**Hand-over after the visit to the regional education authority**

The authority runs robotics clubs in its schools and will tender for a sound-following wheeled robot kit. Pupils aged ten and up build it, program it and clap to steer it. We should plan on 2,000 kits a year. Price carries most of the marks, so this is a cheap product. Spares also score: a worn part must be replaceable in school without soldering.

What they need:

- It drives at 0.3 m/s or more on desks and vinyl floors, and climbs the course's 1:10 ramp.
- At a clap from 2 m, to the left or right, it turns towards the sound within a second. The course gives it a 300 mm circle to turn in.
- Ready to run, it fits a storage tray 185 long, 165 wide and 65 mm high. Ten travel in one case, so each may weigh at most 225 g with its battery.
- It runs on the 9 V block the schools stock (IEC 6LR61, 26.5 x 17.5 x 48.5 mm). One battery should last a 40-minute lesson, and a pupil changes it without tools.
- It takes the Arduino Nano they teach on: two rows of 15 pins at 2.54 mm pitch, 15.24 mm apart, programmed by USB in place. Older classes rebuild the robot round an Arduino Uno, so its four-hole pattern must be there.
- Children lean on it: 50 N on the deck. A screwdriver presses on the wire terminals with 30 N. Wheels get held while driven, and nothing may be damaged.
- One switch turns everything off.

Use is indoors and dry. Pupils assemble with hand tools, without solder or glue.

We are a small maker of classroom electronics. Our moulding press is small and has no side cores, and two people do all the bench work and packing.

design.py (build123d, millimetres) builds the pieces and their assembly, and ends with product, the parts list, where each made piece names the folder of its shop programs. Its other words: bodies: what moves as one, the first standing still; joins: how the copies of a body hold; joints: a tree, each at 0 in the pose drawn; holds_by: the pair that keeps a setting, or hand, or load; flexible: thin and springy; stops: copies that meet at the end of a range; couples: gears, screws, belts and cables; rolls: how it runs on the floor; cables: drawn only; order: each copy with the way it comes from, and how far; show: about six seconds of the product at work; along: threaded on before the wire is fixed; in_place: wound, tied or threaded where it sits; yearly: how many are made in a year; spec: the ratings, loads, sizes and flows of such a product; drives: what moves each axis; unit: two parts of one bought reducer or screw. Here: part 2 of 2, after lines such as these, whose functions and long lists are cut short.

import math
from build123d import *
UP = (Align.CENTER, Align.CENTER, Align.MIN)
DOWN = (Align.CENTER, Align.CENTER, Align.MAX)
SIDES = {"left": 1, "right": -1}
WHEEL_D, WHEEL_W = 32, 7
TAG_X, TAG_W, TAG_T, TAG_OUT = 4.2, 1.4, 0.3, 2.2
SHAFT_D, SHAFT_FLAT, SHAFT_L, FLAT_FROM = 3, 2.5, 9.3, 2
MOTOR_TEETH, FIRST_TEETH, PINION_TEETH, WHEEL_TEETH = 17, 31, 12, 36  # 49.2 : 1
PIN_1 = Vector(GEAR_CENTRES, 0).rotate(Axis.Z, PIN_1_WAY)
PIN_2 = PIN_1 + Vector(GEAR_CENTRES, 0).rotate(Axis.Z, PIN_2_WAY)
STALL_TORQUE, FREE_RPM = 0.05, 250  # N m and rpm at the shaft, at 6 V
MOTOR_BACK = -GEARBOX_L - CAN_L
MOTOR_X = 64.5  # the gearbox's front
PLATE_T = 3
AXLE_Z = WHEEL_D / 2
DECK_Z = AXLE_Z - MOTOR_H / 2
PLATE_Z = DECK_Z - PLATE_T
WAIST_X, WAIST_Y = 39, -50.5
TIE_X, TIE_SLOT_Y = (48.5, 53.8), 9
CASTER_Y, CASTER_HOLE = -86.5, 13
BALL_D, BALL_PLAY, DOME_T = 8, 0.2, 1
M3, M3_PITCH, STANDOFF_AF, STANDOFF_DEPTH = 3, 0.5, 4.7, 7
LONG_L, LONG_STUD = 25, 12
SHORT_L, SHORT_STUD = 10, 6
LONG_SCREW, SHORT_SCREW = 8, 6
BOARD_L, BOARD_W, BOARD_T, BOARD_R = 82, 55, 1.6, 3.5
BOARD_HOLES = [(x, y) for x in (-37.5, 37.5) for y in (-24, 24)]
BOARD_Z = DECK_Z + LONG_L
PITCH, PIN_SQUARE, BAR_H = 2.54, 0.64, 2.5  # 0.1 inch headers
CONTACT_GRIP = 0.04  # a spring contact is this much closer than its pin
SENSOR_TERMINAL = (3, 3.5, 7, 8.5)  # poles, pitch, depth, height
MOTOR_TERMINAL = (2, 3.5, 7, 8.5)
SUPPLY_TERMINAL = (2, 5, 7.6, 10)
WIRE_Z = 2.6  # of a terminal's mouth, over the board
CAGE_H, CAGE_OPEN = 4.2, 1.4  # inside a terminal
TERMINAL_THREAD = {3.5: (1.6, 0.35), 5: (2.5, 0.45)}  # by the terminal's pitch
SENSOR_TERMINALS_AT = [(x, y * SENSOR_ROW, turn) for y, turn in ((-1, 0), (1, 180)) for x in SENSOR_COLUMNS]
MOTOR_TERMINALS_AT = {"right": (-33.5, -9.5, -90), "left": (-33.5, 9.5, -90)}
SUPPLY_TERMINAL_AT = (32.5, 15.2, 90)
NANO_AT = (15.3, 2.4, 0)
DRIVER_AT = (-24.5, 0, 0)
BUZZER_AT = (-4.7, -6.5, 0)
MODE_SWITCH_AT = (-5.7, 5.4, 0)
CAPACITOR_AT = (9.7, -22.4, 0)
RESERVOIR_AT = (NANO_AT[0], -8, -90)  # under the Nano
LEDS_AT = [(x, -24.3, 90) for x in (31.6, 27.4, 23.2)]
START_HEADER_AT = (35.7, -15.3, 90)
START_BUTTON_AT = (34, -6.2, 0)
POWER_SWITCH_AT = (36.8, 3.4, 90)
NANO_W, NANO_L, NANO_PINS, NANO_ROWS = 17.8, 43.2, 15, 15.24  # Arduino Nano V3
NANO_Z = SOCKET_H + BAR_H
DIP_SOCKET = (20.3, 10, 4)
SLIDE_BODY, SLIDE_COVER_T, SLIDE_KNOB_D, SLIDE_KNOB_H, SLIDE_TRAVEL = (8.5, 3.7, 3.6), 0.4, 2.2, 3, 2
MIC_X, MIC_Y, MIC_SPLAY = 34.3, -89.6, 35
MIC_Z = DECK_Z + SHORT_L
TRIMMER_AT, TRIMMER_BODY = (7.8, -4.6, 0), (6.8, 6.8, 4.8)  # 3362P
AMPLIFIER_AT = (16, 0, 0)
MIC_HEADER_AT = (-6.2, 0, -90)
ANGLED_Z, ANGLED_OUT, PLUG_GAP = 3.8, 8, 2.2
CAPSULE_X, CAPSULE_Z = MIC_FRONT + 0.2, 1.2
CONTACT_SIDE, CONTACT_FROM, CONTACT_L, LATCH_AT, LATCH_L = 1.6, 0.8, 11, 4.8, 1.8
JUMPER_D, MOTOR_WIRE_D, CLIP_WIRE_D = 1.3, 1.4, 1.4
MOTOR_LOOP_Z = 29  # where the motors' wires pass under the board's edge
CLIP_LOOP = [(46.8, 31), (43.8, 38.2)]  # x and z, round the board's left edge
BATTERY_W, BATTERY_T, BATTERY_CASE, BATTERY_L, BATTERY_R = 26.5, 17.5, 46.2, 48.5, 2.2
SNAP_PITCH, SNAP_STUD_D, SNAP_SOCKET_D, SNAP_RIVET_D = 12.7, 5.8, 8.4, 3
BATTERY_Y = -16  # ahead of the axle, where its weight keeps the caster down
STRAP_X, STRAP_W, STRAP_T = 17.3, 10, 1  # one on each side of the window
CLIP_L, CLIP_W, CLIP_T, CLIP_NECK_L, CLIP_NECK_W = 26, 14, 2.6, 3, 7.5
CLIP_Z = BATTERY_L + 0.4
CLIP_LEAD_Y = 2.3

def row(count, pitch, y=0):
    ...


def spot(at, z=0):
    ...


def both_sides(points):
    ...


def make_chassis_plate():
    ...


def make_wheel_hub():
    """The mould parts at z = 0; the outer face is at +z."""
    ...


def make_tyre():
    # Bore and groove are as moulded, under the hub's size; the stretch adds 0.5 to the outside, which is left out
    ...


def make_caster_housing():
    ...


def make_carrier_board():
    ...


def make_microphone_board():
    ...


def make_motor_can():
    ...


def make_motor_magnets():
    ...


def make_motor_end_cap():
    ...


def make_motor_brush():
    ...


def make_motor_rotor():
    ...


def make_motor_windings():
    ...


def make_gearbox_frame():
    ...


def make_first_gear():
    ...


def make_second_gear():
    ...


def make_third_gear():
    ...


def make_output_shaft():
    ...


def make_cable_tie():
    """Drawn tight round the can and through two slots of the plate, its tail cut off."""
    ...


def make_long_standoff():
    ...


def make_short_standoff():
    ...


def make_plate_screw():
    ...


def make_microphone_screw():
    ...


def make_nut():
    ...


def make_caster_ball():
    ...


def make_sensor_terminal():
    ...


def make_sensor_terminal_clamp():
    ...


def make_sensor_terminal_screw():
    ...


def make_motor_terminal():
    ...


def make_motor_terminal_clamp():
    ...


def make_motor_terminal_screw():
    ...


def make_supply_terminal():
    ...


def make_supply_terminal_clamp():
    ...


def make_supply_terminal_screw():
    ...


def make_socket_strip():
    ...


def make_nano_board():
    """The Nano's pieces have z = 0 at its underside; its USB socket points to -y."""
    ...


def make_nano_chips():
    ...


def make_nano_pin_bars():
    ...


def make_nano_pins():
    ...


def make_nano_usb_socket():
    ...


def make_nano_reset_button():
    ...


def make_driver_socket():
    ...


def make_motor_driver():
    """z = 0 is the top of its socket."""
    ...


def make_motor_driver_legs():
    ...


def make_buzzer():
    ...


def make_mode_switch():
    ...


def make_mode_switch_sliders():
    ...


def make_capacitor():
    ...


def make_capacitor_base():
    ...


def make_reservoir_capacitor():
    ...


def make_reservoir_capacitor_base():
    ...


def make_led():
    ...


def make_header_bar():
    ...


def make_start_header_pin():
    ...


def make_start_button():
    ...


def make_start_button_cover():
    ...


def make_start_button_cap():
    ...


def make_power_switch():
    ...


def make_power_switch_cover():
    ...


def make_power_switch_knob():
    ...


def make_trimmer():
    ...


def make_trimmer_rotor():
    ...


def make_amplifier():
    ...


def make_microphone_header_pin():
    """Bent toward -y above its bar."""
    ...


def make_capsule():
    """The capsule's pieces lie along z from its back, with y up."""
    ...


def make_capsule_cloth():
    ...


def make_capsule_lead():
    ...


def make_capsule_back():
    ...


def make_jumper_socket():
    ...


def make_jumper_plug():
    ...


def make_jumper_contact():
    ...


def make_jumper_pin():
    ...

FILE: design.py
def make_battery():
    """The battery and its clip lie along z from the battery's base."""
    with BuildPart() as battery:
        Box(BATTERY_W, BATTERY_T, BATTERY_CASE, align=UP)
        fillet(battery.edges().filter_by(Axis.Z), BATTERY_R)
        chamfer(battery.edges().group_by(Axis.Z)[0] + battery.edges().group_by(Axis.Z)[-1], 0.5)
        with Locations((SNAP_PITCH / 2, 0, BATTERY_CASE)):
            Cylinder(SNAP_STUD_D / 2, BATTERY_L - BATTERY_CASE, align=UP)  # plus
        with Locations((-SNAP_PITCH / 2, 0, BATTERY_CASE)):
            Cylinder(SNAP_SOCKET_D / 2, BATTERY_L - BATTERY_CASE, align=UP)  # minus
            Cylinder(SNAP_STUD_D / 2, BATTERY_L - BATTERY_CASE, align=UP, mode=Mode.SUBTRACT)
    return battery.part


def make_battery_clip():
    with BuildPart() as clip:
        with BuildSketch(Plane.XY.offset(CLIP_Z)):
            SlotOverall(CLIP_L, CLIP_W)
            with Locations((-CLIP_L / 2, 0)):
                Rectangle(2 * CLIP_NECK_L, CLIP_NECK_W)
        extrude(amount=CLIP_T)
        chamfer(clip.edges().group_by(Axis.Z)[-1], 0.4)
        for side in (1, -1):
            with Locations((side * SNAP_PITCH / 2, 0, CLIP_Z)):
                Cylinder(SNAP_RIVET_D / 2, CLIP_T - 0.6, align=UP, mode=Mode.SUBTRACT)
                Box(1, CLIP_LEAD_Y + 0.7, CLIP_T - 0.6, align=(Align.CENTER, Align.MIN if side > 0 else Align.MAX, Align.MIN), mode=Mode.SUBTRACT)
                with Locations((0, side * CLIP_LEAD_Y, CLIP_T / 2)):  # the lead's way in
                    Cylinder(CLIP_WIRE_D / 2 + 0.05, CLIP_L, rotation=(0, -90, 0), align=UP, mode=Mode.SUBTRACT)
    return clip.part


def clip_snap(side):
    """The socket for the battery's plus, or the stud for its minus, each riveted to a solder tag."""
    with BuildPart() as snap:
        with Locations((side * SNAP_PITCH / 2, 0, CLIP_Z)):
            Cylinder(SNAP_RIVET_D / 2, CLIP_T - 0.6, align=UP)
            Box(1, CLIP_LEAD_Y + 0.7, CLIP_T - 0.6, align=(Align.CENTER, Align.MIN if side > 0 else Align.MAX, Align.MIN))
            Cylinder(SNAP_SOCKET_D / 2, CLIP_Z - BATTERY_L, align=DOWN)
        with Locations((side * SNAP_PITCH / 2, 0, BATTERY_L)):
            Cylinder((SNAP_SOCKET_D if side > 0 else SNAP_STUD_D + CONTACT_GRIP) / 2, 2, align=DOWN)
            if side > 0:
                Cylinder((SNAP_STUD_D - CONTACT_GRIP) / 2, 2, align=DOWN, mode=Mode.SUBTRACT)
    return snap.part


def make_plus_snap():
    return clip_snap(1)


def make_minus_snap():
    return clip_snap(-1)


def make_battery_strap():
    """Its x runs across the battery, and its y is the height over the plate. It is drawn tight and closed under the plate."""
    with BuildSketch() as bundle:
        with Locations((0, -PLATE_T)):
            Rectangle(BATTERY_W, BATTERY_T + PLATE_T, align=(Align.CENTER, Align.MIN))
        fillet(bundle.vertices().group_by(Axis.Y)[-1], BATTERY_R)
    with BuildPart() as strap:
        with BuildSketch():
            offset(bundle.sketch, STRAP_T, mode=Mode.ADD)
            add(bundle.sketch, mode=Mode.SUBTRACT)
            with Locations((0, -PLATE_T - STRAP_T)):
                Rectangle(BATTERY_W, STRAP_T, align=(Align.CENTER, Align.MAX))  # the overlap
        extrude(amount=STRAP_W / 2, both=True)
    return strap.part


# ---------------------------------------------------------------- places

def lying(x, y, z):
    """The piece's z along +x, its x along +y and its y up."""
    return Location(Plane((x, y, z), (0, 1, 0), (1, 0, 0)))


def on_carrier(at, z=0):
    return spot(at, BOARD_Z + BOARD_T + z)


FLIP = Rot(180, 0, 0)
MOTORS = [Rot(0, 0, turn) * lying(MOTOR_X, 0, AXLE_Z) for turn in (0, 180)]
WHEELS = [motor * Pos(0, 0, FLAT_FROM + WHEEL_W / 2) for motor in MOTORS]
MICS = [spot((side * MIC_X, MIC_Y, side * MIC_SPLAY - 90), MIC_Z + BOARD_T) for side in SIDES.values()]
CAPSULES = [mic * lying(CAPSULE_X, 0, CAPSULE_Z) for mic in MICS]
NANO = on_carrier(NANO_AT, NANO_Z)
BATTERY = Pos(0, BATTERY_Y) * Rot(0, 0, 180) * lying(-BATTERY_CASE / 2, 0, DECK_Z + BATTERY_T / 2)
SENSOR_POLES = [on_carrier(at) * Pos(*pole) for at in SENSOR_TERMINALS_AT for pole in row(*SENSOR_TERMINAL[:2])]
MOTOR_POLES = [on_carrier(MOTOR_TERMINALS_AT[side]) * Pos(*pole) for side in SIDES for pole in row(*MOTOR_TERMINAL[:2])]
SUPPLY_POLES = [on_carrier(SUPPLY_TERMINAL_AT) * Pos(*pole) for pole in row(*SUPPLY_TERMINAL[:2])]
MIC_PINS = [mic * spot(MIC_HEADER_AT) * Pos(*pin) for mic in MICS for pin in row(3, PITCH)]
# Each microphone's three leads, in the order ground, 5 V, signal; the left one goes to the rear terminal nearest the Nano, the right one to the farthest
JUMPER_SOCKETS = [pin * Pos(0, -PLUG_GAP, ANGLED_Z) for pin in MIC_PINS]
JUMPER_PLUGS = [pole * Pos(0, -SENSOR_TERMINAL[2] / 2 - 0.2, WIRE_Z) for pole in SENSOR_POLES[15:18] + SENSOR_POLES[9:12]]

if __name__ == "__main__":
    hub, tyre, tie, strap, nut, led = make_wheel_hub(), make_tyre(), make_cable_tie(), make_battery_strap(), make_nut(), make_led()
    can, magnets, cap, brush, frame = make_motor_can(), make_motor_magnets(), make_motor_end_cap(), make_motor_brush(), make_gearbox_frame()
    rotor, windings, shaft = make_motor_rotor(), make_motor_windings(), make_output_shaft()
    first, second, third = make_first_gear(), make_second_gear(), make_third_gear()
    long_post, short_post, plate_screw, mic_screw = make_long_standoff(), make_short_standoff(), make_plate_screw(), make_microphone_screw()
    sensor_terminal, sensor_clamp, sensor_screw = make_sensor_terminal(), make_sensor_terminal_clamp(), make_sensor_terminal_screw()
    motor_terminal, motor_clamp, motor_screw = make_motor_terminal(), make_motor_terminal_clamp(), make_motor_terminal_screw()
    supply_clamp, supply_screw = make_supply_terminal_clamp(), make_supply_terminal_screw()
    strip, bar, straight_pin, angled_pin = make_socket_strip(), make_header_bar(), make_start_header_pin(), make_microphone_header_pin()
    mic_board, trimmer, trimmer_rotor, amplifier = make_microphone_board(), make_trimmer(), make_trimmer_rotor(), make_amplifier()
    capsule, cloth, capsule_back, capsule_lead = make_capsule(), make_capsule_cloth(), make_capsule_back(), make_capsule_lead()
    jumper_socket, jumper_contact, jumper_plug, jumper_pin = make_jumper_socket(), make_jumper_contact(), make_jumper_plug(), make_jumper_pin()
    assembly = Compound(children=[
        Pos(0, 0, PLATE_Z) * make_chassis_plate(),  # Chassis plate-1
        *[at * can for at in MOTORS],  # Motor can
        *[at * magnets for at in MOTORS],  # Motor magnets
        *[at * cap for at in MOTORS],  # Motor end cap
        *[at * Rot(0, 0, turn) * brush for at in MOTORS for turn in (0, 180)],  # Motor brush
        *[at * rotor for at in MOTORS],  # Motor rotor
        *[at * windings for at in MOTORS],  # Motor windings
        *[at * frame for at in MOTORS],  # Gearbox frame
        *[at * Pos(PIN_1) * first for at in MOTORS],  # First gear
        *[at * Pos(PIN_2) * second for at in MOTORS],  # Second gear
        *[at * Pos(PIN_1) * third for at in MOTORS],  # Third gear
        *[at * shaft for at in MOTORS],  # Output shaft
        *[lying(side * x, 0, AXLE_Z) * tie for side in SIDES.values() for x in TIE_X],  # Cable tie
        *[at * hub for at in WHEELS],  # Wheel hub
        *[at * tyre for at in WHEELS],  # Tyre
        Pos(0, CASTER_Y, PLATE_Z) * make_caster_housing(),  # Caster housing-1
        Pos(0, CASTER_Y, BALL_D / 2) * make_caster_ball(),  # Caster ball-1
        *[Pos(x, y, BOARD_Z) * FLIP * long_post for x, y in BOARD_HOLES],  # Long standoff
        *[Pos(x, y, PLATE_Z) * FLIP * plate_screw for x, y in BOARD_HOLES],  # Plate screw
        *[Pos(x, y, BOARD_Z + BOARD_T) * nut for x, y in BOARD_HOLES],  # Nut
        *[Pos(x, y, DECK_Z) * short_post for x, y in both_sides([(MIC_X, MIC_Y)])],  # Short standoff
        *[Pos(x, y, PLATE_Z) * FLIP * nut for x, y in both_sides([(MIC_X, MIC_Y)])],  # Nut
        *[at * mic_screw for at in MICS],  # Microphone screw
        Pos(0, 0, BOARD_Z) * make_carrier_board(),  # Carrier board-1
        *[on_carrier(at) * sensor_terminal for at in SENSOR_TERMINALS_AT],  # Sensor terminal
        *[at * sensor_clamp for at in SENSOR_POLES],  # Sensor terminal clamp
        *[at * sensor_screw for at in SENSOR_POLES],  # Sensor terminal screw
        *[on_carrier(MOTOR_TERMINALS_AT[side]) * motor_terminal for side in SIDES],  # Motor terminal
        *[at * motor_clamp for at in MOTOR_POLES],  # Motor terminal clamp
        *[at * motor_screw for at in MOTOR_POLES],  # Motor terminal screw
        on_carrier(SUPPLY_TERMINAL_AT) * make_supply_terminal(),  # Supply terminal-1
        *[at * supply_clamp for at in SUPPLY_POLES],  # Supply terminal clamp
        *[at * supply_screw for at in SUPPLY_POLES],  # Supply terminal screw
        *[on_carrier(NANO_AT) * Pos(x, y) * strip for x, y in row(2, NANO_ROWS)],  # Socket strip
        NANO * make_nano_board(),  # Nano board-1
        NANO * make_nano_chips(),  # Nano chips-1
        NANO * make_nano_pin_bars(),  # Nano pin bars-1
        NANO * make_nano_pins(),  # Nano pins-1
        NANO * make_nano_usb_socket(),  # Nano USB socket-1
        NANO * make_nano_reset_button(),  # Nano reset button-1
        on_carrier(DRIVER_AT) * make_driver_socket(),  # Driver socket-1
        on_carrier(DRIVER_AT, DIP_SOCKET[2]) * make_motor_driver(),  # Motor driver-1
        on_carrier(DRIVER_AT, DIP_SOCKET[2]) * make_motor_driver_legs(),  # Motor driver legs-1
        on_carrier(BUZZER_AT) * make_buzzer(),  # Buzzer-1
        on_carrier(MODE_SWITCH_AT) * make_mode_switch(),  # Mode switch-1
        on_carrier(MODE_SWITCH_AT) * make_mode_switch_sliders(),  # Mode switch sliders-1
        on_carrier(CAPACITOR_AT) * make_capacitor(),  # Capacitor-1
        on_carrier(CAPACITOR_AT) * make_capacitor_base(),  # Capacitor base-1
        on_carrier(RESERVOIR_AT) * make_reservoir_capacitor(),  # Reservoir capacitor-1
        on_carrier(RESERVOIR_AT) * make_reservoir_capacitor_base(),  # Reservoir capacitor base-1
        *[on_carrier(at) * led for at in LEDS_AT],  # LED
        on_carrier(START_HEADER_AT) * bar,  # Start header-1
        *[on_carrier(START_HEADER_AT) * Pos(*pin) * straight_pin for pin in row(3, PITCH)],  # Start header pin
        on_carrier(START_BUTTON_AT) * make_start_button(),  # Start button-1
        on_carrier(START_BUTTON_AT) * make_start_button_cover(),  # Start button cover-1
        on_carrier(START_BUTTON_AT) * make_start_button_cap(),  # Start button cap-1
        on_carrier(POWER_SWITCH_AT) * make_power_switch(),  # Power switch-1
        on_carrier(POWER_SWITCH_AT) * make_power_switch_cover(),  # Power switch cover-1
        on_carrier(POWER_SWITCH_AT) * Pos(-SLIDE_TRAVEL / 2, 0) * make_power_switch_knob(),  # Power switch knob-1
        *[at * Pos(0, 0, -BOARD_T) * mic_board for at in MICS],  # Microphone board
        *[at * spot(TRIMMER_AT) * trimmer for at in MICS],  # Trimmer
        *[at * spot(TRIMMER_AT) * trimmer_rotor for at in MICS],  # Trimmer rotor
        *[at * spot(AMPLIFIER_AT) * amplifier for at in MICS],  # Amplifier
        *[at * spot(MIC_HEADER_AT) * bar for at in MICS],  # Microphone header
        *[at * angled_pin for at in MIC_PINS],  # Microphone header pin
        *[at * capsule for at in CAPSULES],  # Capsule
        *[at * cloth for at in CAPSULES],  # Capsule cloth
        *[at * capsule_back for at in CAPSULES],  # Capsule back
        *[at * Pos(*lead) * capsule_lead for at in CAPSULES for lead in row(2, PITCH)],  # Capsule lead
        *[at * jumper_socket for at in JUMPER_SOCKETS],  # Jumper socket
        *[at * jumper_contact for at in JUMPER_SOCKETS],  # Jumper contact
        *[at * jumper_plug for at in JUMPER_PLUGS],  # Jumper plug
        *[at * jumper_pin for at in JUMPER_PLUGS],  # Jumper pin
        *[lying(x, y, DECK_Z) * strap for x, y in both_sides([(STRAP_X, BATTERY_Y)])],  # Battery strap
        BATTERY * make_battery(),  # Battery-1
        BATTERY * make_battery_clip(),  # Battery clip-1
        BATTERY * make_plus_snap(),  # Plus snap-1
        BATTERY * make_minus_snap(),  # Minus snap-1
    ])


# ---------------------------------------------------------------- the product

def xyz(vector):
    return [round(v, 3) for v in vector]


def point(place, *local):
    return (place * Pos(*local)).position


def heading(place, *local):
    return point(place, *local) - place.position


def cable(diameter, colour, route):
    """Each stop is a point, or (point, way) where the way is fixed, as it is at both ends."""
    points = [Vector(stop[0] if len(stop) == 2 else stop) for stop in map(tuple, route)]
    through = []
    for k, stop in enumerate(map(tuple, route)):
        if len(stop) == 2:
            way = Vector(stop[1])
        else:  # along the circle through its neighbours
            before, after = points[k] - points[k - 1], points[k + 1] - points[k]
            way = before / before.length ** 2 + after / after.length ** 2
        through.append(["chassis", xyz(points[k]), xyz(way.normalized())])
    return {"d": diameter, "finish": colour + " plastic", "through": through}


def half_turn(start, end, out):
    middle, across = (Vector(start) + Vector(end)) / 2, (Vector(end) - Vector(start)) / 2
    out = Vector(out) * across.length
    return [(middle - across * math.cos(a) + out * math.sin(a), across * math.sin(a) + out * math.cos(a)) for a in (k * math.pi / 4 for k in range(5))]


def ribbon(first, colours, route):
    """Three jumper wires side by side; route is the middle one's way, each point with the angle of the ribbon's width to x, and the wires' spacing. From its last point they turn up into their plugs."""
    wires, crimp = [], -CONTACT_FROM - CONTACT_L
    for k, colour in enumerate(colours):
        start, end = JUMPER_SOCKETS[first + k], JUMPER_PLUGS[first + k]
        *way, last = [Vector(p) + Vector((1 - k) * spread, 0).rotate(Axis.Z, angle) for *p, angle, spread in route]
        tail = point(end, 0, crimp, 0)
        wires.append(cable(JUMPER_D, colour, [(point(start, 0, crimp, 0), heading(start, 0, -1, 0)), *way, *half_turn(last, (tail.X, last.Y, tail.Z), (0, 1, 0)), (tail, (0, -1, 0))]))
    return wires


def mouth(pole):
    return point(pole, 0, -1, WIRE_Z + 0.4)


def motor_wire(side, pole, colour, route):
    n = list(SIDES).index(side)
    tag = point(MOTORS[n], SIDES[side] * TAG_X * (1 - 2 * pole), 0, MOTOR_BACK - TAG_OUT)
    end, edge = mouth(MOTOR_POLES[2 * n + pole]), -BOARD_L / 2 - 0.5
    loop = half_turn((edge, end.Y, MOTOR_LOOP_Z), (edge, end.Y, end.Z), (-1, 0, 0))  # round the board's right edge
    return cable(MOTOR_WIRE_D, colour, [(tag, heading(MOTORS[n], 0, 0, -1)), *route, *loop, (end, (1, 0, 0))])


def clip_wire(pole, colour, route):
    """Out of the clip's neck, across behind the battery and up round the board's left edge to the terminal, with the slack to draw the battery out."""
    side = 1 - 2 * pole
    tag, neck = (point(BATTERY, x, side * CLIP_LEAD_Y, CLIP_Z + CLIP_T / 2) for x in (side * SNAP_PITCH / 2 - 0.5, -CLIP_L / 2 - CLIP_NECK_L - 0.5))
    end, out = mouth(SUPPLY_POLES[pole]), heading(BATTERY, -1, 0, 0)
    loop = [(x, end.Y, z) for x, z in CLIP_LOOP]
    return cable(CLIP_WIRE_D, colour, [(tag, out), (neck, out), *route, *loop, ((BOARD_L / 2 - 2.5, end.Y, end.Z), (-1, 0, 0)), (end, (-1, 0, 0))])


def copies(name, count):
    return [f"{name}-{k + 1}" for k in range(count)]


def share(name, n, each):
    """The copies that belong to the nth unit."""
    return copies(name, n * each)[-each:]


def unit(bought, parts):
    """The pieces of one bought unit, each (material, finish, grams)."""
    return {name: {"bought": bought, "material": material, "finish": finish, "grams": grams} for name, (material, finish, grams) in parts.items()}


def standoff_entry(length, stud, grams):
    return {"bought": f"male-female hexagon standoff M3 x {length} + {stud}, {STANDOFF_AF} across flats, brass", "material": "brass", "finish": "brass", "grams": grams,
            "threads": [{"male": True, "d": M3, "pitch": M3_PITCH, "from": [0, 0, 0], "to": [0, 0, -stud]},
                        {"male": False, "d": M3, "pitch": M3_PITCH, "from": [0, 0, length], "to": [0, 0, length - STANDOFF_DEPTH]}]}


def terminal_entries(name, kind, finish):
    poles, pitch = kind[:2]
    entries = unit(f"board screw terminal, {poles} ways at {pitch} mm, 10 A", {
        name: ("pa66", finish, round(0.014 * poles * pitch ** 2, 2)), f"{name} clamp": ("brass, tinned", "tin", round(0.02 * pitch ** 2, 2)),
        f"{name} screw": ("zinc steel", "zinc steel", round(0.01 * pitch ** 2, 2))})
    d, lead = TERMINAL_THREAD[pitch]
    roof, top = WIRE_Z + CAGE_OPEN - PIN_SQUARE / 2, WIRE_Z + CAGE_H / 2
    entries[f"{name} clamp"]["threads"] = [{"male": False, "d": d, "pitch": lead, "from": [0, 0, top], "to": [0, 0, roof]}]
    entries[f"{name} screw"]["threads"] = [{"male": True, "d": d, "pitch": lead, "from": [0, 0, top + 1], "to": [0, 0, WIRE_Z + PIN_SQUARE / 2]}]
    return entries


def plug_on(put, place, way, travel):
    return {"put": put, "from": xyz(heading(place, *way)), "travel": travel}


def down(*put, travel=15):
    return {"put": list(put), "from": [0, 0, 1], "travel": travel}


def up(*put, travel=15):
    return {"put": list(put), "from": [0, 0, -1], "travel": travel}


BLACK, GREEN, PALE_GREEN, WHITE = "#151517 plastic", "#4fae3a plastic", "#5fae74 plastic", "#ececea plastic"
GEARMOTOR = unit("micro metal gear motor N20 with 50:1 spur gearbox, 6 V, 250 rpm, 0.36 A at stall", {
    "Motor can": ("steel", "zinc steel", 2.1), "Motor magnets": ("ferrite", "dark grey", 1), "Motor end cap": ("pa66", BLACK, 0.25),
    "Motor brush": ("phosphor bronze", "tin", 0.025), "Motor rotor": ("steel", "steel", 1.4), "Motor windings": ("copper", "copper", 0.7),
    "Gearbox frame": ("brass", "brass", 2.7), "First gear": ("steel", "steel", 0.1), "Second gear": ("steel", "steel", 0.15),
    "Third gear": ("steel", "steel", 0.15), "Output shaft": ("steel", "steel", 0.9)})
NANO_PIECES = unit("Arduino Nano V3 module, ATmega328P, 5 V, mini-B USB", {
    "Nano board": ("glass epoxy board", "#24467e plastic", 2.6), "Nano chips": ("epoxy", "#26262a plastic", 0.5), "Nano pin bars": ("pbt", BLACK, 0.8),
    "Nano pins": ("brass, tinned", "tin", 1.5), "Nano USB socket": ("steel", "nickel", 0.8), "Nano reset button": ("pa66", WHITE, 0.2)})
TRAIN = [("wheel", "Output shaft", (0, 0), None), ("third gear", "Third gear", PIN_1, WHEEL_TEETH / PINION_TEETH), ("second gear", "Second gear", PIN_2, WHEEL_TEETH / PINION_TEETH),
         ("first gear", "First gear", PIN_1, WHEEL_TEETH / PINION_TEETH), ("rotor", "Motor rotor", (0, 0), FIRST_TEETH / MOTOR_TEETH)]
RIDERS = {"wheel": ["Wheel hub", "Tyre"], "rotor": ["Motor windings"]}
NUMBERED = [(1, "left"), (2, "right")]
SOLDERED = [*copies("Sensor terminal clamp", 18), *copies("Motor terminal clamp", 4), *copies("Supply terminal clamp", 2), *copies("Socket strip", 2), "Driver socket-1", "Buzzer-1",
            "Mode switch-1", "Capacitor base-1", "Reservoir capacitor base-1", *copies("LED", 3), *copies("Start header pin", 3), "Start button-1", "Power switch-1"]

product = {
    "name": "Sound-following robot kit",
    "yearly": 2000,
    "pieces": {
        "Chassis plate": {"folder": "chassis_plate", "material": "acrylic", "finish": "#0b0b0d plastic"},
        "Wheel hub": {"folder": "wheel_hub", "material": "ABS", "finish": "#1f1f22 plastic"},
        "Tyre": {"folder": "tyre", "material": "silicone", "finish": "black rubber"},
        "Caster housing": {"folder": "caster_housing", "material": "PP", "finish": "#dcdce4 plastic"},
        "Carrier board": {"folder": "carrier_board", "material": "FR4", "finish": "#b01c24 plastic"},
        "Microphone board": {"folder": "microphone_board", "material": "FR4", "finish": "#1f5f94 plastic"},
        **GEARMOTOR,
        **NANO_PIECES,
        "Caster ball": {"bought": "acetal ball 8 mm", "material": "acetal (POM)", "finish": WHITE, "grams": 0.38},
        "Cable tie": {"bought": "cable tie 2.5 x 100, nylon, 80 N", "material": "pa66", "finish": BLACK, "grams": 0.25, "flexible": True},
        "Long standoff": standoff_entry(LONG_L, LONG_STUD, 4.3),
        "Short standoff": standoff_entry(SHORT_L, SHORT_STUD, 1.6),
        "Plate screw": {"bought": f"ISO7045 M3x{LONG_SCREW}", "finish": "zinc steel"},
        "Microphone screw": {"bought": f"ISO7045 M3x{SHORT_SCREW}", "finish": "zinc steel"},
        "Nut": {"bought": "ISO4032 M3", "finish": "zinc steel"},
        **terminal_entries("Sensor terminal", SENSOR_TERMINAL, GREEN),
        **terminal_entries("Motor terminal", MOTOR_TERMINAL, PALE_GREEN),
        **terminal_entries("Supply terminal", SUPPLY_TERMINAL, PALE_GREEN),
        **unit("socket strip, 15 ways at 2.54 mm, 8.5 high", {"Socket strip": ("pbt", BLACK, 1)}),
        **unit("IC socket DIP-16, 7.62 mm rows", {"Driver socket": ("pbt", BLACK, 0.8)}),
        **unit("L293D dual H-bridge motor driver, DIP-16, 0.6 A a channel", {"Motor driver": ("epoxy", "#26262a plastic", 0.8), "Motor driver legs": ("copper, tinned", "tin", 0.25)}),
        **unit("piezo buzzer 12 x 9.5, 5 V, 3 mA", {"Buzzer": ("pbt", "#202024 plastic", 1.6)}),
        **unit("DIP switch, 3 ways, 2.54 mm pitch", {"Mode switch": ("pbt", "#e0483c plastic", 0.6), "Mode switch sliders": ("pa66", WHITE, 0.05)}),
        **unit("electrolytic capacitor 220 uF 25 V, 8 x 10.2, surface mount", {"Capacitor": ("aluminium", "aluminium", 0.8), "Capacitor base": ("pbt", BLACK, 0.1)}),
        **unit("electrolytic capacitor 470 uF 16 V, 10 x 7.7, surface mount", {"Reservoir capacitor": ("aluminium", "aluminium", 0.9), "Reservoir capacitor base": ("pbt", BLACK, 0.15)}),
        **unit("red light-emitting diode, 3 mm, 20 mA, leads clipped", {"LED": ("epoxy", "#e8180f plastic", 0.08)}),
        **unit("straight pin strip, 3 ways at 2.54 mm", {"Start header": ("pbt", BLACK, 0.06), "Start header pin": ("brass, tinned", "tin", 0.04)}),
        **unit("6 mm tactile push button, 4.3 high, gull-wing feet, 50 mA", {"Start button": ("pa66", BLACK, 0.15), "Start button cover": ("steel", "nickel", 0.06), "Start button cap": ("pa66", "#c8323c plastic", 0.03)}),
        **unit("slide switch SPDT, 8.5 x 3.7, 2 mm travel, lever 3, 0.5 A at 50 V", {
            "Power switch": ("pa66", BLACK, 0.2), "Power switch cover": ("steel", "nickel", 0.1), "Power switch knob": ("pa66", WHITE, 0.04)}),
        **unit("LM358 dual operational amplifier, SO-8", {"Amplifier": ("epoxy", "#26262a plastic", 0.08)}),
        **unit("trimmer potentiometer 3362P, 10 k", {"Trimmer": ("pbt", "#2848b8 plastic", 0.4), "Trimmer rotor": ("pa66", "#b8bcc4 plastic", 0.02)}),
        **unit("angled pin strip, 3 ways at 2.54 mm, bent above the bar", {"Microphone header": ("pbt", BLACK, 0.06), "Microphone header pin": ("brass, tinned", "tin", 0.05)}),
        **unit("electret microphone 9767 with bent leads, -40 dB", {"Capsule": ("aluminium", "aluminium", 0.8), "Capsule cloth": ("polyester cloth", "black", 0.003),
                                                                    "Capsule back": ("glass epoxy board", "green", 0.06), "Capsule lead": ("tinned copper", "tin", 0.01)}),
        **unit("jumper lead's female end, 2.54 mm crimp housing", {"Jumper socket": ("pa66", "#222226 plastic", 0.06), "Jumper contact": ("brass, tinned", "tin", 0.1)}),
        **unit("jumper lead's male end, 2.54 mm crimp housing", {"Jumper plug": ("pa66", "#222226 plastic", 0.06), "Jumper pin": ("brass, tinned", "tin", 0.12)}),
        **unit("9 V battery 6LR61 alkaline, 0.55 Ah", {"Battery": ("steel case with cells", "#1c1c1e paint", 46)}),
        **unit("snap clip for a 9 V block, with leads", {"Battery clip": ("pvc", "#2f7fe0 plastic", 1.4), "Plus snap": ("nickel steel", "nickel", 0.5), "Minus snap": ("nickel steel", "nickel", 0.5)}),
        "Battery strap": {"bought": "hook-and-loop strap 10 x 120", "material": "fabric", "finish": "black", "grams": 0.7, "flexible": True},
    },
    "bodies": {
        "chassis": ["Chassis plate-1"],
        **{f"{side} {name}": [f"{p}-{n}" for p in (piece, *RIDERS.get(name, []))] for n, side in NUMBERED for name, piece, _, _ in TRAIN},
        "caster ball": ["Caster ball-1"],
        "power knob": ["Power switch knob-1"],
    },
    "joins": [
        ["Caster housing-1", "Chassis plate-1", "press"],
        ["Caster ball-1", "Caster housing-1", "snap"],
        *[[f"Wheel hub-{n}", f"Output shaft-{n}", "press"] for n in (1, 2)],
        *[[f"Tyre-{n}", f"Wheel hub-{n}", "snap"] for n in (1, 2)],  # stretched over the rib
        *[[f"Cable tie-{k + 1}", held, "tie"] for k in range(4) for held in (f"Motor can-{k // 2 + 1}", "Chassis plate-1")],
        *[[part, "Carrier board-1", "solder"] for part in SOLDERED],
        *[[part, f"Microphone board-{n}", "solder"] for n in (1, 2) for part in (f"Amplifier-{n}", f"Trimmer-{n}", *share("Microphone header pin", n, 3), *share("Capsule lead", n, 2))],
        *[[pin, "Start header-1", "press"] for pin in copies("Start header pin", 3)],
        *[[strap, held, "tie"] for strap in copies("Battery strap", 2) for held in ("Battery-1", "Chassis plate-1")],  # closed by hook and loop
        # The rest are sprung contacts, which are plugged and pulled by hand
        *[["Nano pins-1", strip, "press"] for strip in copies("Socket strip", 2)],
        ["Motor driver legs-1", "Driver socket-1", "press"],
        *[[f"Jumper contact-{k + 1}", f"Microphone header pin-{k + 1}", "press"] for k in range(6)],
        *[[snap, "Battery-1", "press"] for snap in ("Plus snap-1", "Minus snap-1")],
    ],
    # Each microphone board is aimed about its screw, which then clamps it; these, the start button, the mode switches and the trimmers stand as set
    "joints": [
        *[{"name": f"{side} {name}", "type": "hinge", "on": "chassis", "moves": f"{side} {name}", "at": xyz(point(MOTORS[n - 1], *tuple(pin)[:2], -3)), "axis": [1, 0, 0]}
          for n, side in NUMBERED for name, _, pin, _ in TRAIN],
        {"name": "caster ball", "type": "ball", "on": "chassis", "moves": "caster ball", "at": [0, CASTER_Y, BALL_D / 2], "axis": [1, 0, 0]},
        {"name": "power", "type": "slide", "on": "chassis", "moves": "power knob", "at": xyz(on_carrier(POWER_SWITCH_AT, SLIDE_BODY[2]).position), "axis": [0, 1, 0],
         "range": [0, SLIDE_TRAVEL], "holds_by": ["Power switch knob-1", "Power switch-1"]},
    ],
    "stops": [{"joint": "power", "at": at, "between": ["Power switch knob-1", "Power switch-1"]} for at in (0, SLIDE_TRAVEL)],
    "couples": [{"follows": f"{side} {b[0]}", "drive": f"{side} {a[0]}", "ratio": -b[3], "between": [f"{b[1]}-{n}", f"{a[1]}-{n}"], "unit": True}
                for n, side in NUMBERED for a, b in zip(TRAIN, TRAIN[1:])],
    "drives": [{"joint": f"{side} wheel", "by": [f"Motor can-{n}", f"Motor rotor-{n}"], "rated": STALL_TORQUE / 4, "peak": STALL_TORQUE, "speed": 6 * FREE_RPM} for n, side in NUMBERED],
    "rolls": {"along": [0, -1, 0], "wheels": [["left wheel", "Tyre-1"], ["right wheel", "Tyre-2"], ["caster ball.turn", "Caster ball-1"]]},
    # Battery rail: 9 V from the 6LR61 by the clip's red and black leads to the supply terminal, then by the 0.75 A resetting fuse F1 to the 4 A MOSFET Q1, which cuts all of it.
    # It carries 0.2 to 0.3 A on the run, 0.8 A at most as both motors start, and 1 A as both reverse. The slide switch is the stop: it carries only the 0.1 mA that holds Q1's gate on.
    # Motor rail: through D1 and the resetting fuse F2 to the L293D, 0.6 A a channel; less the drops, each motor gets up to 6 V and takes 0.36 A at stall, by its red and yellow pair.
    # F2 holds 0.25 A, against 0.22 for both motors at their rated torque, and trips by 0.5 A: a jam leaves 1.4 W at most in the driver, 140 C at its junction, and the logic runs on.
    # Logic rail: through D2 and a 470 uF reservoir to the low-dropout regulator U2, 5 V and 0.1 A, for the Nano, the driver's logic, the buzzer (D8), the LEDs (D13, D12, D11) and both microphone boards.
    # Left motor: A4, A3, PWM on D9. Right motor: A1, A2, PWM on D10. Start button: A0. Mode switches: D4, D3, D2. There are no brakes or encoders.
    # Left microphone: D7, by the black (ground), white (5 V) and grey (signal) leads. Right microphone: A5, by the purple, blue and green ones.
    "cables": [
        *ribbon(0, ["#18181a", "#f0f0f0", "#8a8a8e"], [(18, -62.5, 26.3, 8, 1.9), (19, -53, 26.2, 3, 1.35), (18, -43.5, 26.8, 20, 1.35), (13, -36, 28.6, 44, 1.35), (5, -30.5, 30.2, 60, 1.35),
                                                       (-5.5, -24.5, 30.5, 55, 1.35), (-16.5, -13, 30.5, 26, 1.35), (-18.5, 2, 30.4, -10, 1.35), (-13.5, 19, 30.4, -22, 1.35), (-7.5, 32, 30.4, -18, 1.35),
                                                       (-6, 39.5, 30.2, 0, 1.6)]),
        *ribbon(3, ["#5b3a9e", "#1f5fc0", "#1f9a80"], [(-15.5, -62, 27, -34, 1.8), (-5.5, -50.5, 29.4, -41, 1.35), (4.5, -39.5, 31.8, -38, 1.35), (12, -26.5, 32.6, -20, 1.35), (13, -12, 32.4, 8, 1.35),
                                                       (7, 3, 32.4, 29, 1.35), (-3, 17, 32.4, 35, 1.35), (-13.5, 29, 32.2, 35, 1.35), (-19, 39.5, 30.6, 0, 1.7)]),
        motor_wire("left", 0, "#e8c820", [(30, 3.8, 15.6), (15, 3.5, 15.4), (-6, 3.6, 19), (-20, 5.6, 25), (-32.4, 9.4, 28.2)]),
        motor_wire("left", 1, "#d0281e", [(31, -2.4, 15.6), (22, 0.8, 15.2), (-6, 1.4, 19), (-20, 3.4, 25), (-32.4, 6.4, 28.2)]),
        motor_wire("right", 0, "#e8c820", [(-32.6, 2.2, 17.6), (-30.6, -2.6, 22.6), (-34.4, -6.8, 28)]),
        motor_wire("right", 1, "#d0281e", [(-33.4, -5.2, 17.4), (-31.2, -8.4, 22.6), (-34.6, -10.8, 28)]),
        clip_wire(0, "#d0281e", [(-24.5, 8, 21), (-14, 13, 18), (5, 14, 15.6), (24, 12.5, 14), (38.5, 12.5, 15), (45.6, 12.7, 22)]),
        clip_wire(1, "#18181a", [(-25, 9, 17), (-14, 15.5, 15.6), (5, 17, 14), (24, 16.5, 12.6), (38.5, 17, 13.8), (45.8, 17.6, 21)]),
    ],
    "order": [
        {"put": ["Chassis plate-1"]},
        # Each wheel is pressed on at the bench, with the can's back on an anvil that clears the tags
        *[step for n, side in NUMBERED for step in (
            {"group": f"{side} wheel", "steps": [{"put": [f"Wheel hub-{n}"]}, plug_on([f"Tyre-{n}"], WHEELS[n - 1], (0, 0, 1), 12)]},
            {"group": f"{side} drive", "steps": [
                {"put": [copy for part in GEARMOTOR for copy in share(part, n, 1 + (part == "Motor brush"))]},
                plug_on([f"@{side} wheel"], WHEELS[n - 1], (0, 0, 1), 15)]},
            down(f"@{side} drive", travel=25))],
        {"put": copies("Cable tie", 4), "in_place": "tied"},  # their slanting legs centre each can between its slots, and the outer tie stops the gearbox's rear plate
        {"group": "caster", "steps": [{"put": ["Caster housing-1"]}, up("Caster ball-1")]},
        up("@caster"),
        down(*copies("Long standoff", 4)),
        up(*copies("Plate screw", 4)),  # 0.1 N m, here and on the nose's nuts: the acrylic creeps under more
        {"group": "carrier", "steps": [
            {"put": ["Carrier board-1"]},
            down("Capacitor-1", "Capacitor base-1"),
            down("Reservoir capacitor-1", "Reservoir capacitor base-1"),
            down("Start button-1", "Start button cover-1", "Start button cap-1"),
            down(*copies("LED", 3), "Buzzer-1", "Driver socket-1", *copies("Socket strip", 2)),
            down("Mode switch-1", "Mode switch sliders-1"),
            down("Power switch-1", "Power switch cover-1", "Power switch knob-1"),
            down("Start header-1", *copies("Start header pin", 3)),
            *[down(f"{name}-{k + 1}", *share(f"{name} clamp", k + 1, poles), *share(f"{name} screw", k + 1, poles))
              for name, count, poles in (("Sensor terminal", 6, 3), ("Motor terminal", 2, 2), ("Supply terminal", 1, 2)) for k in range(count)],
            down("Motor driver-1", "Motor driver legs-1"),
            down(*[f"{part}-1" for part in NANO_PIECES])]},
        down("@carrier", travel=25),
        down(*copies("Nut", 4)),
        down(*copies("Short standoff", 2)),
        up("Nut-5", "Nut-6"),
        *[step for n, side in NUMBERED for step in (
            {"group": f"{side} microphone", "steps": [
                {"put": [f"Microphone board-{n}"]},
                down(f"Amplifier-{n}"),
                down(f"Trimmer-{n}", f"Trimmer rotor-{n}"),
                down(f"Microphone header-{n}", *share("Microphone header pin", n, 3)),
                down(f"Capsule-{n}", f"Capsule cloth-{n}", f"Capsule back-{n}", *share("Capsule lead", n, 2))]},
            down(f"@{side} microphone"),
            down(f"Microphone screw-{n}"))],
        {"group": "battery", "steps": [{"put": ["Battery-1"]}, plug_on(["Battery clip-1", "Plus snap-1", "Minus snap-1"], BATTERY, (0, 0, 1), 10)]},
        {"put": ["@battery"], "path": [[0, -32, 0], [0, 0, 50]]},  # from the front, between the standoffs, as it is changed
        {"put": copies("Battery strap", 2), "in_place": "tied"},
        *[plug_on([f"Jumper socket-{k + 1}", f"Jumper contact-{k + 1}"], at, (0, -1, 0), 16) for k, at in enumerate(JUMPER_SOCKETS)],
        *[plug_on([f"Jumper plug-{k + 1}", f"Jumper pin-{k + 1}"], at, (0, -1, 0), 16) for k, at in enumerate(JUMPER_PLUGS)],
    ],
    "show": [
        {"move": {"power": SLIDE_TRAVEL}, "seconds": 0.5},
        {"light": True, "seconds": 0.7},
        {"move": {"roll": 220}, "seconds": 2.2},
        {"move": {"roll": 100}, "seconds": 1.2},
        {"move": {"roll": 260}, "seconds": 1.6},
    ],
    "spec": {"grams": 200, "volts": 9,
             "loads": [{"joint": f"{side} wheel", "newton_metres": STALL_TORQUE} for side in SIDES]
             + [{"on": "Carrier board-1", "newtons": 30, "way": [0, 0, -1]},  # a screwdriver on a terminal
                {"on": "Chassis plate-1", "newtons": 50, "way": [0, 0, -1], "at": [0, WAIST_Y, DECK_Z]}]},  # a hand on the deck
}
